Subject: power cords for our server racks

We fit out data centres and need a power cord that runs from a rack's distribution unit to a server or switch. Technicians swap these cords by hand while the rack stays live. We expect to take 300,000 a year and aim for a factory cost of no more than 3 euros each.

One end is female and fits an IEC 60320 C20 equipment inlet. The other is male and fits a C19 outlet. On the female end that means a 28 x 20 mm nose, at least 20 mm long. The male end needs a recess of at least 29 x 21 mm, 20 mm deep. Line and neutral are 13 mm apart, with earth 8 mm off their line. Our table gives flat pins of 6 x 2 mm, lying along the wide side. Earth must connect at least 2 mm before the others. No live metal may lie within 6 mm of the female face.

The cord carries 16 A at 250 V AC continuously in still air at 35 °C. In the hot aisle, at 50 °C, we load it to 12 A. Use is indoors and dry. All plastics must be self-extinguishing.

It has to reach 1.5 m with some slack, and weigh under 300 g because it hangs from its own ends. Our outlets sit on a 40 x 30 mm grid. Neither end may be longer than 90 mm, or the cabinet door catches the cord.

Each end should pull out without tools at between 15 and 50 N. People will pull on the cord itself, so it must take 50 N with less than 2 mm of movement where it enters the end. No loose strand may ever reach another pole.

The designer's answer:

**What the rack asks of a cord**

The cord has three load cases. The first is heat: 16 A, hour after hour, in still air. The second is the hand: up to 50 N on an end or on the cord, which I raise to 60 N for margin. The third comes from the factory. Anything moulded round the live parts arrives as melt at perhaps 10 MPa, and it must not reach the springs of the female contacts.

**How much copper**

I choose bought H05VV-F cable with three 1.5 mm² cores, 8 mm across and 1.8 m long. Two hot cores at about 15.7 mΩ/m lose 2 x 16² x 0.0157 = 8 W per metre. The sheath has 0.025 m² of surface per metre and sheds about 14 W/m²K, so it runs 23 K above the air. The cores run about 5 K hotter still. In 35 °C air they reach about 63 °C, and their PVC is good for 70 °C.

With 1.0 mm² cores the rise grows by half, to 42 K, and the cores reach 77 °C. With 2.5 mm² they run cooler, but the copper alone adds 3 x 1 x 1800 mm³, or 48 g. That brings a 245 g cord to 293 g before any thicker insulation, and the copper costs money. So 1.5 mm² it is.

**Moulded ends or screwed shells**

A screwed shell can be repaired, but it needs at least six terminal screws a cord, 1.8 million a year, all tightened by hand. A loose one heats up or frees a strand. At 3 euros a cord I crimp every joint and mould both ends on for good. The whole cord is then the part that gets replaced.

**Keeping melt out of the springs**

Moulding soft PVC straight over three spring contacts would fill the space their arms need. The contacts therefore sit in a rigid carrier of glass-filled PBT, each in its own cell, and a welded cap shuts the cells from behind. The cap's windows follow each contact's U-shaped trough with 0.05 mm of play outside it, and a tongue plugs the inside with the same play. I expect that gap to be too fine for the melt; first mouldings must show it.

The male end has no springs, so a single PBT carrier moulded round its blades is enough. Its front forms the floor of the recess.

Behind each carrier, a hard PVC inner mould pots the crimps, the cores and the end of the sheath. This is what stops a stray strand. A soft PVC body then goes over everything. One soft shot would save a tool at each end, but it would leave the crimps in a material that stretches when the cord is pulled.

**Gripping a 2 mm blade**

Each contact is 0.8 mm spring-hard brass, with two arms 5 mm wide and a throat of 1.2 mm. A 2 mm blade spreads each arm by 0.4 mm. The box behind the arms also gives, and I estimate 9.5 N per arm, still to be measured. Bending at the arm's root is then 9.5 x 10.9 / 0.53 = 195 MPa, with more in the corner, which has a 0.8 mm radius.

Six arms press with 57 N in all. Friction holds the female end with 17 N at a coefficient of 0.3 and 28 N at 0.5. Phosphor bronze would also spring well, but it costs more and conducts less, so brass suits the price.

The contact's smallest plain section is its neck, about 4.9 mm², which carries 3.3 A/mm². Its foremost metal lies 6.8 mm behind the face.

**Finding the slots blind**

The equipment's inlet has the same form as the cord's own male end, so I size the two ends against each other. The nose is 21 mm long and the recess 20 mm deep, so the nose stops on the recess floor. The nose enters the recess 2 mm before it meets the earth blade, with about 1 mm of play a side. The slots flare by 0.8 mm and the blade tips taper, so a blade still finds its slot from 1.3 mm aside. Line and neutral stand 15 mm above the floor and earth 18 mm, which gives earth its 3 mm lead.

**Taking a pull**

The sheath fuses to the mouldings over the last 18.5 mm of the connector. At 60 N that is 60 / (π x 8 x 18.5) = 0.13 MPa. The cores are potted too, so the crimps are spared. The earth core lies in a bow and comes taut last.

When someone pulls the connector by its grip, the body bears on the carrier's 0.8 mm rim, about 67 mm², at 0.9 MPa. Both bodies narrow to a waist and widen again behind it, so fingers have something to pull against. A tapered tail with three staggered slots spreads the bend where the cable leaves.

**Processes at 300,000 a year**

- **Contacts (900,000):** stamped in a progressive die, then tin plated. Bends keep an inside radius of one thickness, but the rolled crimp wings curl tighter. Spring-hard brass may crack there, so bend trials must settle the temper before the die is cut. The crimp wings stay open until the cap is on.
- **Blades (900,000):** cold-formed from 3.9 mm brass wire and nickel plated. The wire has the blade's 12 mm² section. Cutting the flat from 6.2 mm bar would waste about 60 per cent of it.
- **Carriers and cap:** injection moulded in self-extinguishing 30 per cent glass PBT with a straight pull. They need draft and even walls, hence the corings.
- **Inner moulds and bodies:** insert moulded in two halves with a slide or nest at the mating end, in self-extinguishing PVC. Pockets beside and between the cores thin the inner moulds, and the bodies key into them.
- **Bought:** the cable, and a coated wire tie of 1.6 x 135 mm.

**Order of assembly**

1. Cut the cable. Strip the sheath by about 19 mm at the connector and 24 mm at the plug, as the cores curve, and the cores by 6 mm. At the connector, leave earth 0.6 mm longer than the other two.
2. Load three contacts into their carrier, pass the cap over their open wings and weld it.
3. Lay in the cores and crimp them.
4. Mould the blade carrier round its blades and crimp on the other core ends.
5. Mould both inner moulds, then both bodies.
6. Gauge the faces; test continuity, polarity, earth resistance and high-voltage withstand.
7. Coil in four turns and tie.

**Check against the brief**

- **Female nose:** met, 28 x 20 mm at its root and 21 mm long. Draft brings it down to 27.6 x 19.6 mm at the face.
- **Male recess:** met as drawn, 29.2 x 21.2 mm at its narrowest, the floor, and 20 mm deep. That leaves only 0.2 mm to spare, and the soft shroud shrinks freely. Its steel core must be cut over size and the first mouldings gauged.
- **Pin positions:** met as drawn, 13 and 8 mm.
- **Pin size:** met, 6 x 2 mm to your table. The width must be checked against the standard's own sheet before tooling.
- **Earth first:** met, by 3 mm.
- **Live metal recessed 6 mm:** met, 6.8 mm.
- **Swapping in a live rack:** not shown yet. Earth leads and the live contacts are recessed, but pulling a loaded cord draws an arc. Breaking capacity at 16 A and 250 V must be tested; until then, switch the load off first.
- **16 A at 35 °C, 12 A at 50 °C:** to be tested. I estimate cores at 63 and 66 °C. Full current holds only up to about 40 °C, which is the price of the lighter cable.
- **Indoor, dry use:** met. The mating faces have no seal.
- **Self-extinguishing plastics:** met by the chosen grades for the moulded parts; to be confirmed with the suppliers of the cable and the tie.
- **Reach of 1.5 m:** met, with 1.8 m of cable.
- **Under 300 g:** met by estimate, 245 g.
- **40 x 30 mm grid:** met, the plug is 34 x 26 mm at its largest.
- **Ends under 90 mm:** met, 64 and 79 mm.
- **Pull-out of 15 to 50 N:** to be tested. The estimate of 17 to 28 N is for the female end and sits close to the lower limit. Warm brass also relaxes, and losing an eighth of the spring force leaves only 15 N. That loss must be worked out for the arms, and the throat narrowed or the strip changed to phosphor bronze if they fall short. At the male end the outlet's own contacts set the force. Nothing but friction holds either end.
- **50 N on the cord, under 2 mm of movement:** to be tested.
- **No strand to another pole:** met in service by potting every crimp. The high-voltage test must catch any strand that was already astray when the melt came in.
- **3 euros:** not costed. Material, labour and tooling must be priced before release. The 1.5 mm² cable, brass contacts, cold-formed blades and screwless ends serve it.

design.py (build123d, millimetres) builds the pieces and their assembly, and ends with product, the parts list, where each made piece names the folder of its shop programs. Its other words: bodies: what moves as one, the first standing still; joins: how the copies of a body hold; flexible: thin and springy; cables: drawn only; order: each copy with the way it comes from, and how far; set: formed after fitting; in_place: wound, tied or threaded where it sits; yearly: how many are made in a year; spec: the ratings, loads, sizes and flows of such a product; tools: tool points with their payload.

FILE: design.py
"""C19 to C20 power cord, 16 A 250 V, 1.8 m, coiled and tied.

At each end x runs back from the mating face along the cable, and z points to the earth side.
"""
import math
from functools import cache

from build123d import *


# Mating faces: IEC 60320 C19 (nose, slots) and C20 (recess, blades)
POLE_PITCH, EARTH_OFFSET = 13, 8
NOSE_W, NOSE_H, NOSE_R, NOSE_L = 28, 20, 2.5, 21
SLOT_W, EARTH_SLOT_W, SLOT_H = 6.5, 7, 2.5
FLARE, FLARE_L = 0.8, 1.2  # a slot's lead-in; with a blade's taper it finds the blade from 1.3 aside
RECESS_W, RECESS_H, RECESS_R = 29.2, 21.2, 1.5  # at the floor, 0.2 over the standard's least
RECESS_L, LEAD_IN = 20, 0.4
BLADE_W, BLADE_T, BLADE_OUT, EARTH_OUT = 6, 2, 15, 18  # section, and heights over the floor: earth makes first
POLES = [(0, EARTH_OFFSET / 2), (-POLE_PITCH / 2, -EARTH_OFFSET / 2), (POLE_PITCH / 2, -EARTH_OFFSET / 2)]  # y, z of earth, line, neutral; the plug mirrors them

# Bodies of plasticised PVC; a row is x, width, height, corner radius
DRAFT, SIDE_DRAFT, EDGE_R = 0.6, 2, 0.6
CONNECTOR_GRIP = [(NOSE_L, 31, 23, 2.5), (24, 31, 23, 2.5), (27, 30.5, 22.5, 2.5), (30, 29.5, 22, 2.5), (33, 26.5, 21, 2.5), (36, 23, 19.5, 2.5),
                  (39, 21.5, 18.5, 2.5), (41, 21.5, 18, 2.5)]
CONNECTOR_FLANGE = [(38.5, 20, 17, 2.5), (39.5, 23.5, 19.5, 3), (41.5, 24.5, 20.5, 3), (43.5, 23.5, 19, 3), (44.5, 19, 16, 4)]
SHROUD_W, SHROUD_H, SHROUD_R, SHROUD_L = 33.5, 25.5, 2.5, 22
PLUG_GRIP = [(SHROUD_L, 34, 26, 2.5), (24.5, 34, 25.5, 2.5), (27.5, 33, 25, 3), (31, 31, 24, 3), (34, 29.5, 23, 3), (38, 27.5, 22, 3), (42, 24.5, 21, 3),
             (46, 21, 20, 3), (50, 20.5, 19.5, 3), (54, 22.5, 19.5, 3), (57, 22.5, 19.5, 3.5), (59, 18, 16, 5)]
SHROUD_PANEL_W, SHROUD_RIM, PANEL_DEPTH, PANEL_R, PANEL_DRAFT = 25, 2, 0.5, 1, 15  # the undersides repeat panels and ribs
CONNECTOR_LABEL, PLUG_LABEL = (24, 35.5, 13), (24.5, 35, 19)  # from, to, width
RIB_X, RIB_PITCH, RIB_LENGTHS, RIB_D = 41, 2.5, (15, 14, 13, 12, 11), 1.4
CONNECTOR_TAIL, PLUG_TAIL = (43, 50, 64), (58, 65, 79)  # root, first slot, end
TAIL_ROOT_D, TAIL_END_D, TAIL_NECK_D, TAIL_SLOTS, TAIL_PITCH, TAIL_SLOT_W, TAIL_WEB, SLOT_DRAFT = 17.5, 15, 10.5, 3, 4.5, 1.2, 4, 4

# Cable H05VV-F 3G1.5
CABLE_D = 8
SHEATH_BORE, CORE_D, WIRE_D, LAY_R, LAY_TURNS = 6.4, 2.9, 1.6, 1.72, 6
CRIMPED_D = 1.25  # a crimp squeezes the 1.5 mm2 of strands by a sixth
CONNECTOR_SHEATH_X, PLUG_SHEATH_X, BUNDLE_L, BUNDLE_D = 45.5, 50, 3, 4.4  # where the sheath begins; just ahead of it no melt gets between the cores
CRIMP_X, CRIMP_L, BARE = 27.5, 5, 1  # bare wire behind a crimp
CONNECTOR_SLACK, PLUG_SLACK = (0.8, 1.2), (0, 2.8)  # y, z of the earth core's bow, which makes it the last to come taut

# Female contact of spring-hard strip: a 2 mm blade spreads each arm by 0.4, which then presses with 9.5 N
STRIP, BEND_R, CHANNEL_W, ARM_W, ROOT_R, ARM_ANGLE, LIP_ANGLE = 0.8, 0.8, 2.4, 5, 0.8, 3.7, 25
BACK, WING_H, NECK_H, CRIMP_H = 5, 4.8, 2.4, 3  # its back lies BACK from the blade's middle; heights count from there
LIP_X, THROAT_X, ARM_X, BOX_FRONT = 7, 8.4, 18, 19.5
BOX_H, TROUGH_T, WIRE_Y = BACK + ARM_W / 2, CHANNEL_W + 2 * STRIP, STRIP + CRIMPED_D / 2 - BACK
CONTACT_SIDES = [1, -1, 1]  # the way in y that each trough opens
CONTACT_PLACES = [Pos(0, *pole) * Rot(X=90 - 90 * side) for pole, side in zip(POLES, CONTACT_SIDES)]

# Blades, cold-formed from wire with a seamless crimp barrel
TIP_L, TIP_W, TIP_T, BLADE_CORNER_D = 1.5, 4.8, 1.4, 6.2  # the tip's taper, and the size across the rounded corners
SHOULDER_X, BARREL_D, BARREL_BORE, CRIMP_AF = 23, 3.4, 1.8, 3

# Carriers and cap, which bear the bodies' melt at 10 MPa
WALL, PLATE_T, RIM_W, RIM_X, SEAT_X, SEAT_R, POCKET_R = 1.3, 2, 0.8, 22.5, 24, 2, 0.6
CARRIER_REAR = SEAT_X + PLATE_T
CONNECTOR_SEAT, PLUG_SEAT = (25, 17.6), (27, 19)  # width and height of a carrier
CARRIER_X, COLLAR_T, POCKET_X = 2, 0.6, 4  # a collar round each slot comes through the PVC face
CELL, BOSS = (7.5, 5.7, 1.5), (8, 5.6, 2)  # width, height, corner radius; a cell's walls stop the arms before they yield
CORINGS = [((8.2, 3.7), (3.6, 5, 1.5)), ((3.5, -4), (4.2, 3, 1.2))]  # place and size, on each side; the first takes a peg of the cap
PLAY, TONGUE_L, PEG_L = 0.05, 2.5, 1.5  # the play a side round a contact is too fine for the melt
WINDOW_W, TONGUE_H = 1, 8.5  # a window's width across the strip; a tongue reaches from the contact's back almost to its cell's far wall

# Inner moulds, which pot the crimps, the cores and the sheath's end
CONNECTOR_INNER = [(CARRIER_REAR, 22, 16, 2.5), (29, 22, 16, 2.5), (35, 17, 15, 3), (41, 14.5, 13.5, 4), (48.5, 11.5, 11.5, 4.5)]
PLUG_INNER = [(CARRIER_REAR, 26, 18.5, 2.5), (29, 26, 18.5, 2.5), (35, 22.5, 17.5, 2.5), (42, 17.5, 17, 4), (50, 14, 14, 4), (57, 14.5, 13, 3.5)]
# Pockets between the cores even out their walls, and the bodies key into them; a row is two ends, width, z of the floor, and the side that is open
CONNECTOR_KEYS = [((29, 2.5), (37, 3.6), 3, -0.5, 1), ((28.5, 7.6), (30, 7.4), 2.4, -3, 1), ((28.5, -7.8), (30, -7.6), 2.4, -3, 1)]
PLUG_KEYS = [((29, 7), (41, 4.4), 3.4, 0, 1), ((29, -7), (41, -4.4), 3.4, 0, 1), ((28.5, 0), (40.5, 0), 2.6, 0.8, -1)]

# The coil as sold: four turns and a tie
CONNECTOR_AT = Location((-52.5, -24.5, 39), (-5, 11, 48))
PLUG_AT = Location((62, -20, 42), (22, -47, 139))
CONNECTOR_WAY, PLUG_WAY = CONNECTOR_AT.x_axis.direction, -PLUG_AT.x_axis.direction  # the cable runs from connector to plug
CONNECTOR_WIRES = [(y + side * WIRE_Y, z) for (y, z), side in zip(POLES, CONTACT_SIDES)]
PLUG_WIRES = [(-y, z) for y, z in POLES]
CONNECTOR_CORES, PLUG_CORES = (CONNECTOR_WIRES, CONNECTOR_SHEATH_X, CONNECTOR_SLACK), (PLUG_WIRES, PLUG_SHEATH_X, PLUG_SLACK)
WIRE_ENDS = [end * Pos(CRIMP_X, *wire) for end, wires in ((CONNECTOR_AT, CONNECTOR_WIRES), (PLUG_AT, PLUG_WIRES)) for wire in wires]
COIL = [
    (16, 48, 28), (46, 56.5, 21), (71, 40.5, 13.5), (78, 10.5, 11), (69, -18.5, 10), (49.5, -41.5, 14), (23, -57, 14),
    (-6.5, -60, 9), (-31, -44, 6), (-43, -17, 7), (-50, 11.5, 6.5), (-49.5, 41, 4.5), (-37, 67.5, 4), (-11, 82, 4),
    (16.5, 75, 4), (35.5, 53.5, 4.5), (48, 28, 5.5), (53, -0.5, 4), (43, -27, 7), (23, -45.5, 12.5), (-4, -54, 17),
    (-32.5, -47, 16.5), (-54.5, -27.5, 12), (-67, -3, 6.5), (-72, 25.5, 4), (-65.5, 53.5, 7), (-45.5, 73, 13), (-18, 80.5, 19),
    (10.5, 79.5, 20.5), (37, 68.5, 15), (58.5, 50, 8.5), (68.5, 22, 5.5), (66, -8, 4.5), (52, -34.5, 4), (26.5, -50.5, 4.5),
    (-3, -51.5, 7), (-29.5, -39.5, 13.5), (-50.5, -19, 15.5), (-62, 8, 13), (-59.5, 38, 11.5), (-42.5, 62, 12.5), (-17.5, 76.5, 11.5),
    (11.5, 81, 12), (35.5, 69, 6.5), (52, 46.5, 4.5), (57, 18.5, 11.5), (46.5, -8.5, 11.5), (26.5, -29.5, 10.5), (0.5, -42.5, 16),
    (-28.5, -41.5, 21.5), (-54, -26, 24), (-69, 0, 22.5), (-71.5, 30, 23.5), (-58, 57.5, 23), (-30, 70, 20.5), (-0.5, 66, 16),
]
TIE_D, TWIST_AT, TWIST_R, TWIST_PITCH = 1.6, Vector(-36, -45.5, 27), 1, 6
TIE_LOOP = [(-38.5, -45.5, 23), (-40, -47, 19.5), (-41, -48, 15), (-40, -48, 9), (-37.5, -39, 2), (-35, -26, 2.5), (-30.5, -22.5, 6), (-30.5, -25, 12), (-33, -31.5, 18), (-29.5, -40.5, 27.5)]
TIE_ENDS = [(-45, -44.5, 32.5), (-39.5, -48.5, 34)], [(-31.5, -53, 34.5), (-28, -54, 27.5)]


def lean(length, angle=DRAFT):
    return length * math.tan(math.radians(angle))


def rounded(x, w, h, r):
    """A rounded rectangle across the axis."""
    with BuildSketch(Plane.YZ.offset(x)) as shape:
        RectangleRounded(w, h, r)
    return shape.sketch.face()


def tapered(wide_x, narrow_x, w, h, r):
    """Two sections to loft: w by h at wide_x, less the draft at narrow_x."""
    less = 2 * lean(abs(wide_x - narrow_x))
    return [rounded(wide_x, w, h, r), rounded(narrow_x, w - less, h - less, r)]


def drafted(x, w, h, r):
    """A rounded section whose sides lean in from the parting plane."""
    top = w / 2 - lean(h / 2, SIDE_DRAFT)
    with BuildSketch(Plane.YZ.offset(x)) as shape:
        Polygon((w / 2, 0), (top, h / 2), (-top, h / 2), (-w / 2, 0), (-top, -h / 2), (top, -h / 2), align=None)
        fillet([v for v in shape.vertices() if abs(v.Y) > 1], r)
    return shape.sketch.face()


def grip(rows):
    """A straight band, which takes the gate, and a waist that flows from it."""
    with BuildPart() as part:
        loft([drafted(*row) for row in rows[:2]])
        loft([drafted(*row) for row in rows[1:]])
    return part.part


def top_at(rows, x):
    """The height of a grip's broad face."""
    a, b = next((a, b) for a, b in zip(rows, rows[1:]) if x <= b[0])
    return (a[2] + (b[2] - a[2]) * (x - a[0]) / (b[0] - a[0])) / 2


def label_panels(rows, start, end, width):
    """Cutters for the sunk panel on each broad face of a grip."""
    a, b = (Vector(x, 0, top_at(rows, x) - PANEL_DEPTH) for x in (start, end))
    with BuildPart() as panels:
        with BuildSketch(Plane((a + b) / 2, x_dir=b - a, z_dir=(b - a).cross(Vector(0, 1, 0)))):
            RectangleRounded(end - start, width, PANEL_R)
        extrude(amount=4 * PANEL_DEPTH, taper=-PANEL_DRAFT)
        mirror(about=Plane.XY)
    return panels.part


def grip_rib(length):
    with BuildPart() as rib:
        Cylinder(RIB_D / 2, length, rotation=(90, 0, -90))
        fillet(rib.edges().filter_by(GeomType.CIRCLE), EDGE_R)
    return rib.part


def tail(root, first, end):
    """The strain relief: a cone with slots, bridged by webs that lie flat and upright in turn."""
    deep = (TAIL_ROOT_D - TAIL_NECK_D) / 2
    with BuildPart() as part:
        with BuildSketch() as profile:
            Polygon((root, 0), (end, 0), (end - lean(TAIL_END_D / 2, SIDE_DRAFT), TAIL_END_D / 2), (root, TAIL_ROOT_D / 2), align=None)
            fillet(profile.vertices().group_by(Axis.Y)[1], 2 * EDGE_R)
        revolve(axis=Axis.X)
        for k in range(TAIL_SLOTS):
            x = first + k * TAIL_PITCH
            with BuildPart(mode=Mode.SUBTRACT):
                with BuildSketch():
                    with Locations((x, TAIL_NECK_D / 2)):
                        Trapezoid(TAIL_SLOT_W + 2 * lean(deep, SLOT_DRAFT), deep, 90 - SLOT_DRAFT, rotation=180, align=(Align.CENTER, Align.MAX))
                revolve(axis=Axis.X)
                with BuildSketch():
                    with Locations((x, 0)):
                        Rectangle(TAIL_PITCH, TAIL_WEB + 1 if k % 2 else 2 * TAIL_ROOT_D)
                extrude(amount=TAIL_ROOT_D if k % 2 else TAIL_WEB / 2, both=True, taper=SIDE_DRAFT, mode=Mode.SUBTRACT)
    return part.part


def rim(x, seat):
    """The section of a carrier's rim, which the body locks round."""
    return rounded(x, seat[0] + 2 * RIM_W, seat[1] + 2 * RIM_W, SEAT_R + RIM_W)


def carrier_block(front, rear, seat):
    with BuildPart() as part:
        loft(tapered(RIM_X, front, *seat, SEAT_R))
        extrude(rim(RIM_X, seat), rear - RIM_X)
    return part.part


def slots():
    """The three flared entry slots of the C19 face."""
    with BuildPart() as part:
        for pole, width in zip(POLES, (EARTH_SLOT_W, SLOT_W, SLOT_W)):
            for x, flare in (0, FLARE), (FLARE_L, 0), (POCKET_X, 0):
                with BuildSketch(Plane.YZ.offset(x)):
                    with Locations(pole):
                        Rectangle(width + 2 * flare, SLOT_H + 2 * flare)
            loft(ruled=True)
    return part.part


def key_pockets(keys):
    """Cutters for an inner mould's pockets."""
    with BuildPart() as part:
        for start, end, width, floor, side in keys:
            with BuildSketch(Plane.XY.offset(floor)):
                SlotArc(Edge.make_line(start, end), width)
            extrude(amount=side * SHROUD_H / 2 - floor, taper=-SIDE_DRAFT / 2)
    return part.part


def cable_room(start, end):
    return Solid.make_cylinder(CABLE_D / 2, end - start, Plane.YZ.offset(start))


def cone(start, end, start_d, end_d):
    return Solid.make_cone(start_d / 2, end_d / 2, end - start, Plane.YZ.offset(start))


def nose():
    with BuildPart() as part:
        loft(tapered(NOSE_L, 0, NOSE_W, NOSE_H, NOSE_R))
        fillet(part.edges().group_by(Axis.X)[0], EDGE_R)
    return part.part


@cache
def connector_outside():
    with BuildPart() as part:
        add(grip(CONNECTOR_GRIP))
        loft([drafted(*row) for row in CONNECTOR_FLANGE])
        add(label_panels(CONNECTOR_GRIP, *CONNECTOR_LABEL), mode=Mode.SUBTRACT)
        add([nose(), tail(*CONNECTOR_TAIL)])
    return part.part


@cache
def plug_outside():
    with BuildPart() as part:
        extrude(drafted(0, SHROUD_W, SHROUD_H, SHROUD_R), SHROUD_L)
        chamfer(part.edges().group_by(Axis.X)[0], EDGE_R)
        with Locations(((SHROUD_RIM + SHROUD_L) / 2, 0, SHROUD_H / 2), ((SHROUD_RIM + SHROUD_L) / 2, 0, -SHROUD_H / 2)):
            Box(SHROUD_L - SHROUD_RIM, SHROUD_PANEL_W, 2 * PANEL_DEPTH, mode=Mode.SUBTRACT)
        add(grip(PLUG_GRIP))
        add(label_panels(PLUG_GRIP, *PLUG_LABEL), mode=Mode.SUBTRACT)
        for k, length in enumerate(RIB_LENGTHS):
            x = RIB_X + k * RIB_PITCH
            with Locations(*[(x, 0, side * (top_at(PLUG_GRIP, x) - RIB_D / 8)) for side in (1, -1)]):
                add(grip_rib(length))
        add(tail(*PLUG_TAIL))
    return part.part


@cache
def connector_inner_outside():
    return grip(CONNECTOR_INNER) - key_pockets(CONNECTOR_KEYS)


@cache
def plug_inner_outside():
    return grip(PLUG_INNER) - key_pockets(PLUG_KEYS)


def make_connector_body():
    with BuildPart() as part:
        add(connector_outside())
        add([contact_carrier_outside(CARRIER_REAR), connector_inner_outside()], mode=Mode.SUBTRACT)
        add(cable_room(CONNECTOR_SHEATH_X, CONNECTOR_TAIL[-1]), mode=Mode.SUBTRACT)
    return part.part


def recess(over=0):
    """The C20 recess, with its draft and a lead-in; its steel core is so much over in width and height."""
    w, h = (size + over + 2 * lean(RECESS_L) for size in (RECESS_W, RECESS_H))
    r = RECESS_R + over / 2
    return loft([rounded(0, w + 2 * LEAD_IN, h + 2 * LEAD_IN, r + LEAD_IN), *tapered(LEAD_IN, RECESS_L, w, h, r)], ruled=True, mode=Mode.PRIVATE)


def make_plug_body():
    with BuildPart() as part:
        add(plug_outside())
        add([blade_carrier_outside(), plug_inner_outside()], mode=Mode.SUBTRACT)
        add([cable_room(PLUG_SHEATH_X, PLUG_TAIL[-1]), recess()], mode=Mode.SUBTRACT)
    return part.part


def contact_carrier_outside(rear=SEAT_X):
    """Its three collars lie flush in the face, so they seat on the mould's steel and the melt presses them home."""
    with BuildPart() as part:
        add(carrier_block(CARRIER_X, rear, CONNECTOR_SEAT))
        with BuildSketch(Plane.YZ):
            with Locations(POLES):
                RectangleRounded(EARTH_SLOT_W + 2 * (FLARE + COLLAR_T), SLOT_H + 2 * (FLARE + COLLAR_T), COLLAR_T)
        extrude(amount=CARRIER_X)
    return part.part


def carrier_pockets():
    """A cell for each contact, with a ledge for its box, and corings that only even out the walls; all are open at the rear."""
    box = tapered(SEAT_X, BOX_FRONT, BOX_H + 4 * PLAY, TROUGH_T + 4 * PLAY, POCKET_R)
    with BuildPart() as part:
        for place in CONTACT_PLACES:
            loft([place * face for face in tapered(SEAT_X, POCKET_X, *CELL)])
            loft([place * Pos(0, BOX_H / 2 - BACK) * face for face in box])
        for (y, z), size in CORINGS:
            for side in 1, -1:
                loft([Pos(0, side * y, z) * face for face in tapered(SEAT_X, POCKET_X, *size)])
    return part.part


def make_contact_carrier():
    with BuildPart() as part:
        add(contact_carrier_outside())
        add([carrier_pockets(), slots()], mode=Mode.SUBTRACT)
    return part.part


def cap_windows():
    """Each is a U that passes a contact's open crimp wings, then hugs its trough; the plate within the U backs the tongue against the melt."""
    window = channel(SEAT_X, WING_H + PLAY, -PLAY) - channel(SEAT_X, TONGUE_H, WINDOW_W - PLAY)
    return [place * extrude(window, PLATE_T, mode=Mode.PRIVATE) for place in CONTACT_PLACES]


def cap_outside():
    """A plate; a tongue plugs each contact's trough, and two pegs enter the carrier's corings."""
    (y, z), peg = CORINGS[0]
    with BuildPart() as part:
        extrude(rim(SEAT_X, CONNECTOR_SEAT), PLATE_T)
        for place in CONTACT_PLACES:
            extrude(place * channel(SEAT_X, TONGUE_H, STRIP + PLAY), TONGUE_L, dir=(-1, 0, 0))
        with BuildSketch(Plane.YZ.offset(SEAT_X)):
            with Locations((y, z), (-y, z)):
                RectangleRounded(*[size - 4 * PLAY for size in peg])
        extrude(amount=-PEG_L)
        chamfer(part.faces().filter_by_position(Axis.X, 0, SEAT_X - PEG_L).filter_by(Plane.YZ).edges(), LEAD_IN)
    return part.part


def make_connector_cap():
    """It keeps the melt out of the contacts' cells, and holds each contact's box down on its ledge."""
    with BuildPart() as part:
        add(cap_outside())
        add(cap_windows(), mode=Mode.SUBTRACT)
    return part.part


def blades(crimped=True):
    return [Pos(0, *pole) * make_blade(out, crimped) for pole, out in zip(POLES, (EARTH_OUT, BLADE_OUT, BLADE_OUT))]


def blade_carrier_outside():
    return carrier_block(RECESS_L, CARRIER_REAR, PLUG_SEAT)


def plate_hollow():
    """The blade carrier is cored out from behind, but for a boss round each blade."""
    floor = RECESS_L + PLATE_T
    with BuildPart() as part:
        loft(tapered(CARRIER_REAR, floor, *[size - 2 * WALL for size in PLUG_SEAT], WALL))
        for pole in POLES:
            loft([Pos(0, *pole) * face for face in tapered(floor, CARRIER_REAR, *BOSS)], mode=Mode.SUBTRACT)
    return part.part


def make_blade_carrier():  # its face is the floor of the recess
    with BuildPart() as part:
        add(blade_carrier_outside())
        add([plate_hollow(), *blades()], mode=Mode.SUBTRACT)
    return part.part


def core_paths(wires, sheath_x, slack):
    """Each core runs in an S from its crimp to its place in the lay; earth also makes a bow."""
    paths, turn = [], math.copysign(120, -wires[1][0])
    for k, wire in enumerate(wires):
        start, end = Vector(CRIMP_X + CRIMP_L + BARE, *wire), Vector(sheath_x, 0, LAY_R).rotate(Axis.X, turn * k)
        step, bow = Vector((end.X - start.X) / 4, 0, 0), Vector(0, *slack) * (k == 0)
        paths.append(Edge.make_bezier(start, start + step, (start + end) / 2 + bow * 8 / 3, end - step, end))
    return paths


def cable_end(wires, sheath_x, slack):
    """What an inner mould closes round: bared strands, cores and sheath."""
    with BuildPart() as part:
        add([cable_room(sheath_x, PLUG_TAIL[-1] + 15), cone(sheath_x - BUNDLE_L, sheath_x, BUNDLE_D, SHEATH_BORE + LEAD_IN)])
        for wire, path in zip(wires, core_paths(wires, sheath_x, slack)):
            add([Pos(CRIMP_X, *wire) * make_wire_end(), strand(path, CORE_D)])
    return part.part


def make_connector_inner():
    with BuildPart() as part:
        add(connector_inner_outside())
        add([place * make_contact() for place in CONTACT_PLACES], mode=Mode.SUBTRACT)
        add(cable_end(*CONNECTOR_CORES), mode=Mode.SUBTRACT)
    return part.part


def make_plug_inner():
    with BuildPart() as part:
        add([plug_inner_outside(), plate_hollow()])
        add(blades(), mode=Mode.SUBTRACT)
        add(cable_end(*PLUG_CORES), mode=Mode.SUBTRACT)
    return part.part


def channel(x, height, inset=0):
    """A section of the contact's trough, from its back up to that height."""
    with BuildSketch(Plane.YZ.offset(x)) as shape:
        with Locations((inset - BACK, 0)):
            Rectangle(height - inset, TROUGH_T - 2 * inset, align=(Align.MIN, Align.CENTER))
        fillet(shape.vertices().group_by(Axis.X)[0], BEND_R + STRIP - inset)
    return shape.sketch

def contact_barrel():
    """The crimp: both wings rolled in on the wire."""
    lobe = CHANNEL_W / 4 + STRIP / 2
    with BuildSketch(Plane.YZ.offset(CRIMP_X)) as shape:
        add(Plane.YZ.to_local_coords(channel(0, CRIMP_H - lobe)))
        with Locations((CRIMP_H - lobe - BACK, 0)):
            Rectangle(lobe * 1.5, 2 * lobe)
            with GridLocations(0, 2 * lobe, 1, 2):
                Circle(lobe)
        with Locations((WIRE_Y, 0)):
            Circle(CRIMPED_D / 2, mode=Mode.SUBTRACT)
    return shape.sketch


def make_contact(crimped=True):
    """A trough with two spring arms, 1.2 apart at the throat for a 2 mm blade; behind its box it steps down to pass the cap."""
    middle = (CHANNEL_W + STRIP) / 2
    throat = middle - lean(ARM_X - THROAT_X, ARM_ANGLE)
    troughs = [(BOX_FRONT, SEAT_X, BOX_H), (SEAT_X, CARRIER_REAR, WING_H), (CARRIER_REAR, CRIMP_X, NECK_H), (CRIMP_X, CRIMP_X + CRIMP_L, WING_H)]
    with BuildPart() as part:
        with BuildSketch(Plane.XZ):
            with BuildLine():
                FilletPolyline((BOX_FRONT, middle), (ARM_X, middle), (THROAT_X, throat), (LIP_X, throat + lean(THROAT_X - LIP_X, LIP_ANGLE)), radius=BEND_R + STRIP / 2)
            trace(line_width=STRIP)
            mirror(about=Plane.XZ)
        extrude(amount=ARM_W / 2, both=True)
        for start, end, height in troughs[:-1] if crimped else troughs:
            extrude(channel(start, height) - channel(start, height, STRIP), end - start)
        fillet([edge for edge in part.edges().filter_by(Axis.Z) if math.isclose(edge.center().X, BOX_FRONT) and math.isclose(edge.center().Y, -ARM_W / 2)], ROOT_R)
        if crimped:
            extrude(contact_barrel(), CRIMP_L)
    return part.part


def blade_profile(out):
    """x and radius of the round form that the die's flats cut down to a blade, with the barrel and its bore."""
    tip, end = RECESS_L - out, CRIMP_X + CRIMP_L
    return [(tip, 0), (tip, TIP_W / 2), (tip + TIP_L, BLADE_CORNER_D / 2), (SHOULDER_X, BLADE_CORNER_D / 2), (SHOULDER_X, BARREL_D / 2),
            (end, BARREL_D / 2), (end, BARREL_BORE / 2), (CRIMP_X, BARREL_BORE / 2), (CRIMP_X, 0)]


def make_blade(out, crimped=True):
    """A flat pin with a tapered tip that stands so far out of the floor. Its shoulders lock it in the carrier, and its barrel is crimped to a hexagon."""
    tip = RECESS_L - out
    with BuildPart() as part:
        with BuildSketch():
            Polygon(*blade_profile(out), align=None)
        revolve(axis=Axis.X)
        with BuildSketch(Plane.XZ):
            side = [(tip, TIP_T / 2), (tip + TIP_L / 2, BLADE_T / 2), (SHOULDER_X, BLADE_T / 2), (SHOULDER_X, BARREL_D), (CRIMP_X + CRIMP_L * (not crimped), BARREL_D)]
            Polygon(*side, *[(x, -z) for x, z in side[::-1]], align=None)
        extrude(amount=BLADE_W / 2, both=True, mode=Mode.INTERSECT)
        if crimped:
            with BuildSketch(Plane.YZ.offset(CRIMP_X)):
                RegularPolygon(CRIMP_AF / 2, 6, major_radius=False)
                Circle(CRIMPED_D / 2, mode=Mode.SUBTRACT)
            extrude(amount=CRIMP_L)
    return part.part


def spot(end, x, y=0, z=0):
    """A point of connector or plug, as it lies on the coil."""
    return (end * Pos(x, y, z)).position


def run(points, first, last):
    """A smooth curve, in legs short enough to sweep truly."""
    curve = Spline(*points, tangents=(first, last), tangent_scalars=(1, 1)).edge()
    legs = math.ceil(curve.length / 50)
    return [curve.trim(k / legs, (k + 1) / legs) for k in range(legs)]


@cache
def cable_path():
    out, back = spot(CONNECTOR_AT, CONNECTOR_TAIL[-1] + 1), spot(PLUG_AT, PLUG_TAIL[-1] + 1)
    return Wire([Line(spot(CONNECTOR_AT, CONNECTOR_SHEATH_X), out), *run([out, *COIL, back], CONNECTOR_WAY, PLUG_WAY), Line(back, spot(PLUG_AT, PLUG_SHEATH_X))])


@cache
def cable_frames(steps=120):
    """Planes along the cable whose x turns with the lay, from the connector's earth side to the plug's."""
    places = [(cable_path() @ (k / steps), cable_path() % (k / steps)) for k in range(steps + 1)]
    frames = [Plane(point, z_dir=way, x_dir=way.cross(Vector(0, 0, 1))) for point, way in places]
    first, last = (f.x_dir.get_signed_angle(end.z_axis.direction, f.z_dir) for f, end in ((frames[0], CONNECTOR_AT), (frames[-1], PLUG_AT)))
    return [f.location * Rot(Z=first + (last - first + 360 * LAY_TURNS) * k / steps) for k, f in enumerate(frames)]


def strand(path, d):
    with BuildPart() as part:
        with BuildSketch(Plane(path @ 0, z_dir=path % 0)):
            Circle(d / 2)
        sweep(path=path)
    return part.part


def sleeve(path, d, bore):
    """A hollow strand: two skins, closed by a ring at each end."""
    outer, inner = (strand(path, size).faces() for size in (d, bore))
    rings = [Face(a.outer_wire(), [b.outer_wire()]) for a, b in zip(outer.filter_by(GeomType.PLANE), inner.filter_by(GeomType.PLANE))]
    return Solid(Shell([*(outer + inner).filter_by(GeomType.PLANE, reverse=True), *rings]))


def make_sheath():
    return sleeve(cable_path(), CABLE_D, SHEATH_BORE)


def make_wire_end():  # the bared strands in a crimp
    with BuildPart() as part:
        with BuildSketch(Plane.YZ):
            Circle(CRIMPED_D / 2)
        extrude(amount=CRIMP_L)
        add(cone(CRIMP_L, CRIMP_L + BARE, CRIMPED_D, WIRE_D))
    return part.part


def core_route(pole, steps=6):
    """Points and ways of an insulated core: from its contact, twisted along the sheath, to the blade of the same pole."""
    first, last = (end * core_paths(*cores)[pole] for end, cores in ((CONNECTOR_AT, CONNECTOR_CORES), (PLUG_AT, PLUG_CORES)))
    lay = [[(frame * Rot(Z=120 * pole) * Pos(LAY_R, 0)).position, frame.z_axis.direction] for frame in cable_frames()]
    shares = [k / steps for k in range(steps)]
    return [["cord", *place] for place in [*[[first @ u, first % u] for u in shares], *lay, *[[last @ u, -(last % u)] for u in shares[::-1]]]]


def make_tie():
    front, back = ([TWIST_AT + Vector(0, side * TWIST_R, TWIST_PITCH * k / 4).rotate(Axis.Z, 90 * k) for k in range(4)] for side in (-1, 1))
    return strand(Spline(*TIE_ENDS[0], *front[::-1], *TIE_LOOP, *back, *TIE_ENDS[1]), TIE_D)


if __name__ == "__main__":
    contact, blade, wire_end = make_contact(), make_blade(BLADE_OUT), make_wire_end()
    assembly = Compound(children=[
        make_sheath(),  # Cable sheath-1
        *[place * wire_end for place in WIRE_ENDS],  # Wire end
        *[CONNECTOR_AT * place * contact for place in CONTACT_PLACES],  # Contact
        CONNECTOR_AT * make_contact_carrier(),  # Contact carrier-1
        CONNECTOR_AT * make_connector_cap(),  # Connector cap-1
        CONNECTOR_AT * make_connector_inner(),  # Connector inner mould-1
        CONNECTOR_AT * make_connector_body(),  # Connector body-1
        PLUG_AT * Pos(0, *POLES[0]) * make_blade(EARTH_OUT),  # Earth blade-1
        *[PLUG_AT * Pos(0, *wire) * blade for wire in PLUG_WIRES[1:]],  # Blade
        PLUG_AT * make_blade_carrier(),  # Blade carrier-1
        PLUG_AT * make_plug_inner(),  # Plug inner mould-1
        PLUG_AT * make_plug_body(),  # Plug body-1
        make_tie(),  # Twist tie-1
    ])

CABLE = "cable H05VV-F 3G1.5, 300/500 V 16 A, 1.8 m"
CORE_COLOURS = ["#8cb42a", "#6b3f22", "#2860c0"]  # green-yellow earth, brown line, blue neutral
WIRES, CONTACTS, BLADES = [f"Wire end-{k + 1}" for k in range(6)], ["Contact-1", "Contact-2", "Contact-3"], ["Earth blade-1", "Blade-1", "Blade-2"]
product = {
    "name": "C19 to C20 power cord",
    "yearly": 300000,
    "pieces": {
        "Cable sheath": {"bought": CABLE, "material": "PVC", "finish": "black plastic", "grams": 158},  # the mass includes the three cores
        "Wire end": {"bought": CABLE, "material": "copper", "finish": "copper", "grams": 0.07},
        "Contact": {"folder": "contact", "material": "brass C260", "finish": "tin", "set": True},
        "Contact carrier": {"folder": "contact_carrier", "material": "PBT-GF30 V0", "finish": "black plastic"},
        "Connector cap": {"folder": "connector_cap", "material": "PBT-GF30 V0", "finish": "black plastic"},
        "Connector inner mould": {"folder": "connector_inner", "material": "PVC", "finish": "black plastic"},  # both inner moulds are a hard V0 compound
        "Connector body": {"folder": "connector_body", "material": "PVC", "finish": "black plastic"},  # both bodies are a soft, plasticised V0 compound
        "Earth blade": {"folder": "earth_blade", "material": "brass C260", "finish": "nickel", "set": True},
        "Blade": {"folder": "blade", "material": "brass C260", "finish": "nickel", "set": True},
        "Blade carrier": {"folder": "blade_carrier", "material": "PBT-GF30 V0", "finish": "black plastic"},
        "Plug inner mould": {"folder": "plug_inner", "material": "PVC", "finish": "black plastic"},
        "Plug body": {"folder": "plug_body", "material": "PVC", "finish": "black plastic"},
        "Twist tie": {"bought": "twist tie, plastic-coated wire 1.6 x 135", "material": "PVC", "finish": "black plastic", "grams": 0.5, "flexible": True},  # a steel wire in a PVC coat
    },
    "bodies": {"cord": []},
    "joins": [
        *[[terminal, wire, "crimp"] for terminal, wire in zip(CONTACTS + BLADES, WIRES)],
        ["Connector cap-1", "Contact carrier-1", "weld"],  # ultrasonic, all round the rim; its energy director is drawn as melted away
        *[["Blade carrier-1", blade, "overmould"] for blade in BLADES],
        # the inner moulds also fuse to the three cores, which so take a pull on the cord off the crimps
        *[["Connector inner mould-1", insert, "overmould"] for insert in ("Connector cap-1", *CONTACTS, *WIRES[:3], "Cable sheath-1")],
        *[["Plug inner mould-1", insert, "overmould"] for insert in ("Blade carrier-1", *BLADES, *WIRES[3:], "Cable sheath-1")],
        *[["Connector body-1", insert, "overmould"] for insert in ("Contact carrier-1", "Connector cap-1", "Connector inner mould-1", "Cable sheath-1")],
        *[["Plug body-1", insert, "overmould"] for insert in ("Blade carrier-1", "Plug inner mould-1", "Cable sheath-1")],
        ["Twist tie-1", "Cable sheath-1", "tie"],
    ],
    "cables": [{"d": CORE_D, "finish": f"{colour} plastic", "through": core_route(pole)} for pole, colour in enumerate(CORE_COLOURS)],
    "order": [
        {"put": ["Cable sheath-1", *WIRES], "in_place": "threaded"},  # the cable stays straight until both ends are moulded and tested
        {"group": "contact insert", "steps": [
            {"put": ["Contact carrier-1"]}, {"put": CONTACTS, "from": CONNECTOR_WAY, "travel": 20}, {"put": ["Connector cap-1"], "from": CONNECTOR_WAY, "travel": 15}]},
        {"put": ["@contact insert"], "from": -CONNECTOR_WAY, "travel": 30},  # the wires go into the three open barrels behind the cap, which are then crimped
        {"group": "blade insert", "steps": [{"put": BLADES}, {"put": ["Blade carrier-1"], "from": PLUG_WAY, "travel": 25}]},  # the carrier is moulded round the blades
        {"put": ["@blade insert"], "from": PLUG_WAY, "travel": 30},
        {"put": ["Connector inner mould-1"], "from": CONNECTOR_WAY, "travel": 30},  # no inner mould or body slides on: each is moulded in place
        {"put": ["Plug inner mould-1"], "from": -PLUG_WAY, "travel": 30},
        {"put": ["Connector body-1"], "from": CONNECTOR_WAY, "travel": 50},
        {"put": ["Plug body-1"], "from": -PLUG_WAY, "travel": 60},
        {"put": ["Twist tie-1"], "in_place": "tied"},
    ],
    "spec": {
        "volts": 250, "watts": 4000, "grams": 245, "celsius": [-10, 60],  # the full 16 A holds in air up to 40 C; above that the cord is derated
        "live": {copy: 250 for copy in CONTACTS[1:]},  # line and neutral; their blades are live too, but only when covered by an outlet
        "loads": [{"on": "Connector body-1", "newtons": 60, "way": -CONNECTOR_WAY}, {"on": "Plug body-1", "newtons": 60, "way": PLUG_WAY}],
        "mates": [["Connector body-1", "C19"], ["Plug body-1", "C20"]],
        "swap": {"pull": CONNECTOR_WAY, "grip": "Connector body-1", "tools": False},  # no latch: the contacts hold on by friction, with 17 N at a coefficient of 0.3 and 28 N at 0.5
        "amps": {copy: 16 for copy in CONTACTS + BLADES},  # earth is rated alike, but carries current only in a fault
    },
}
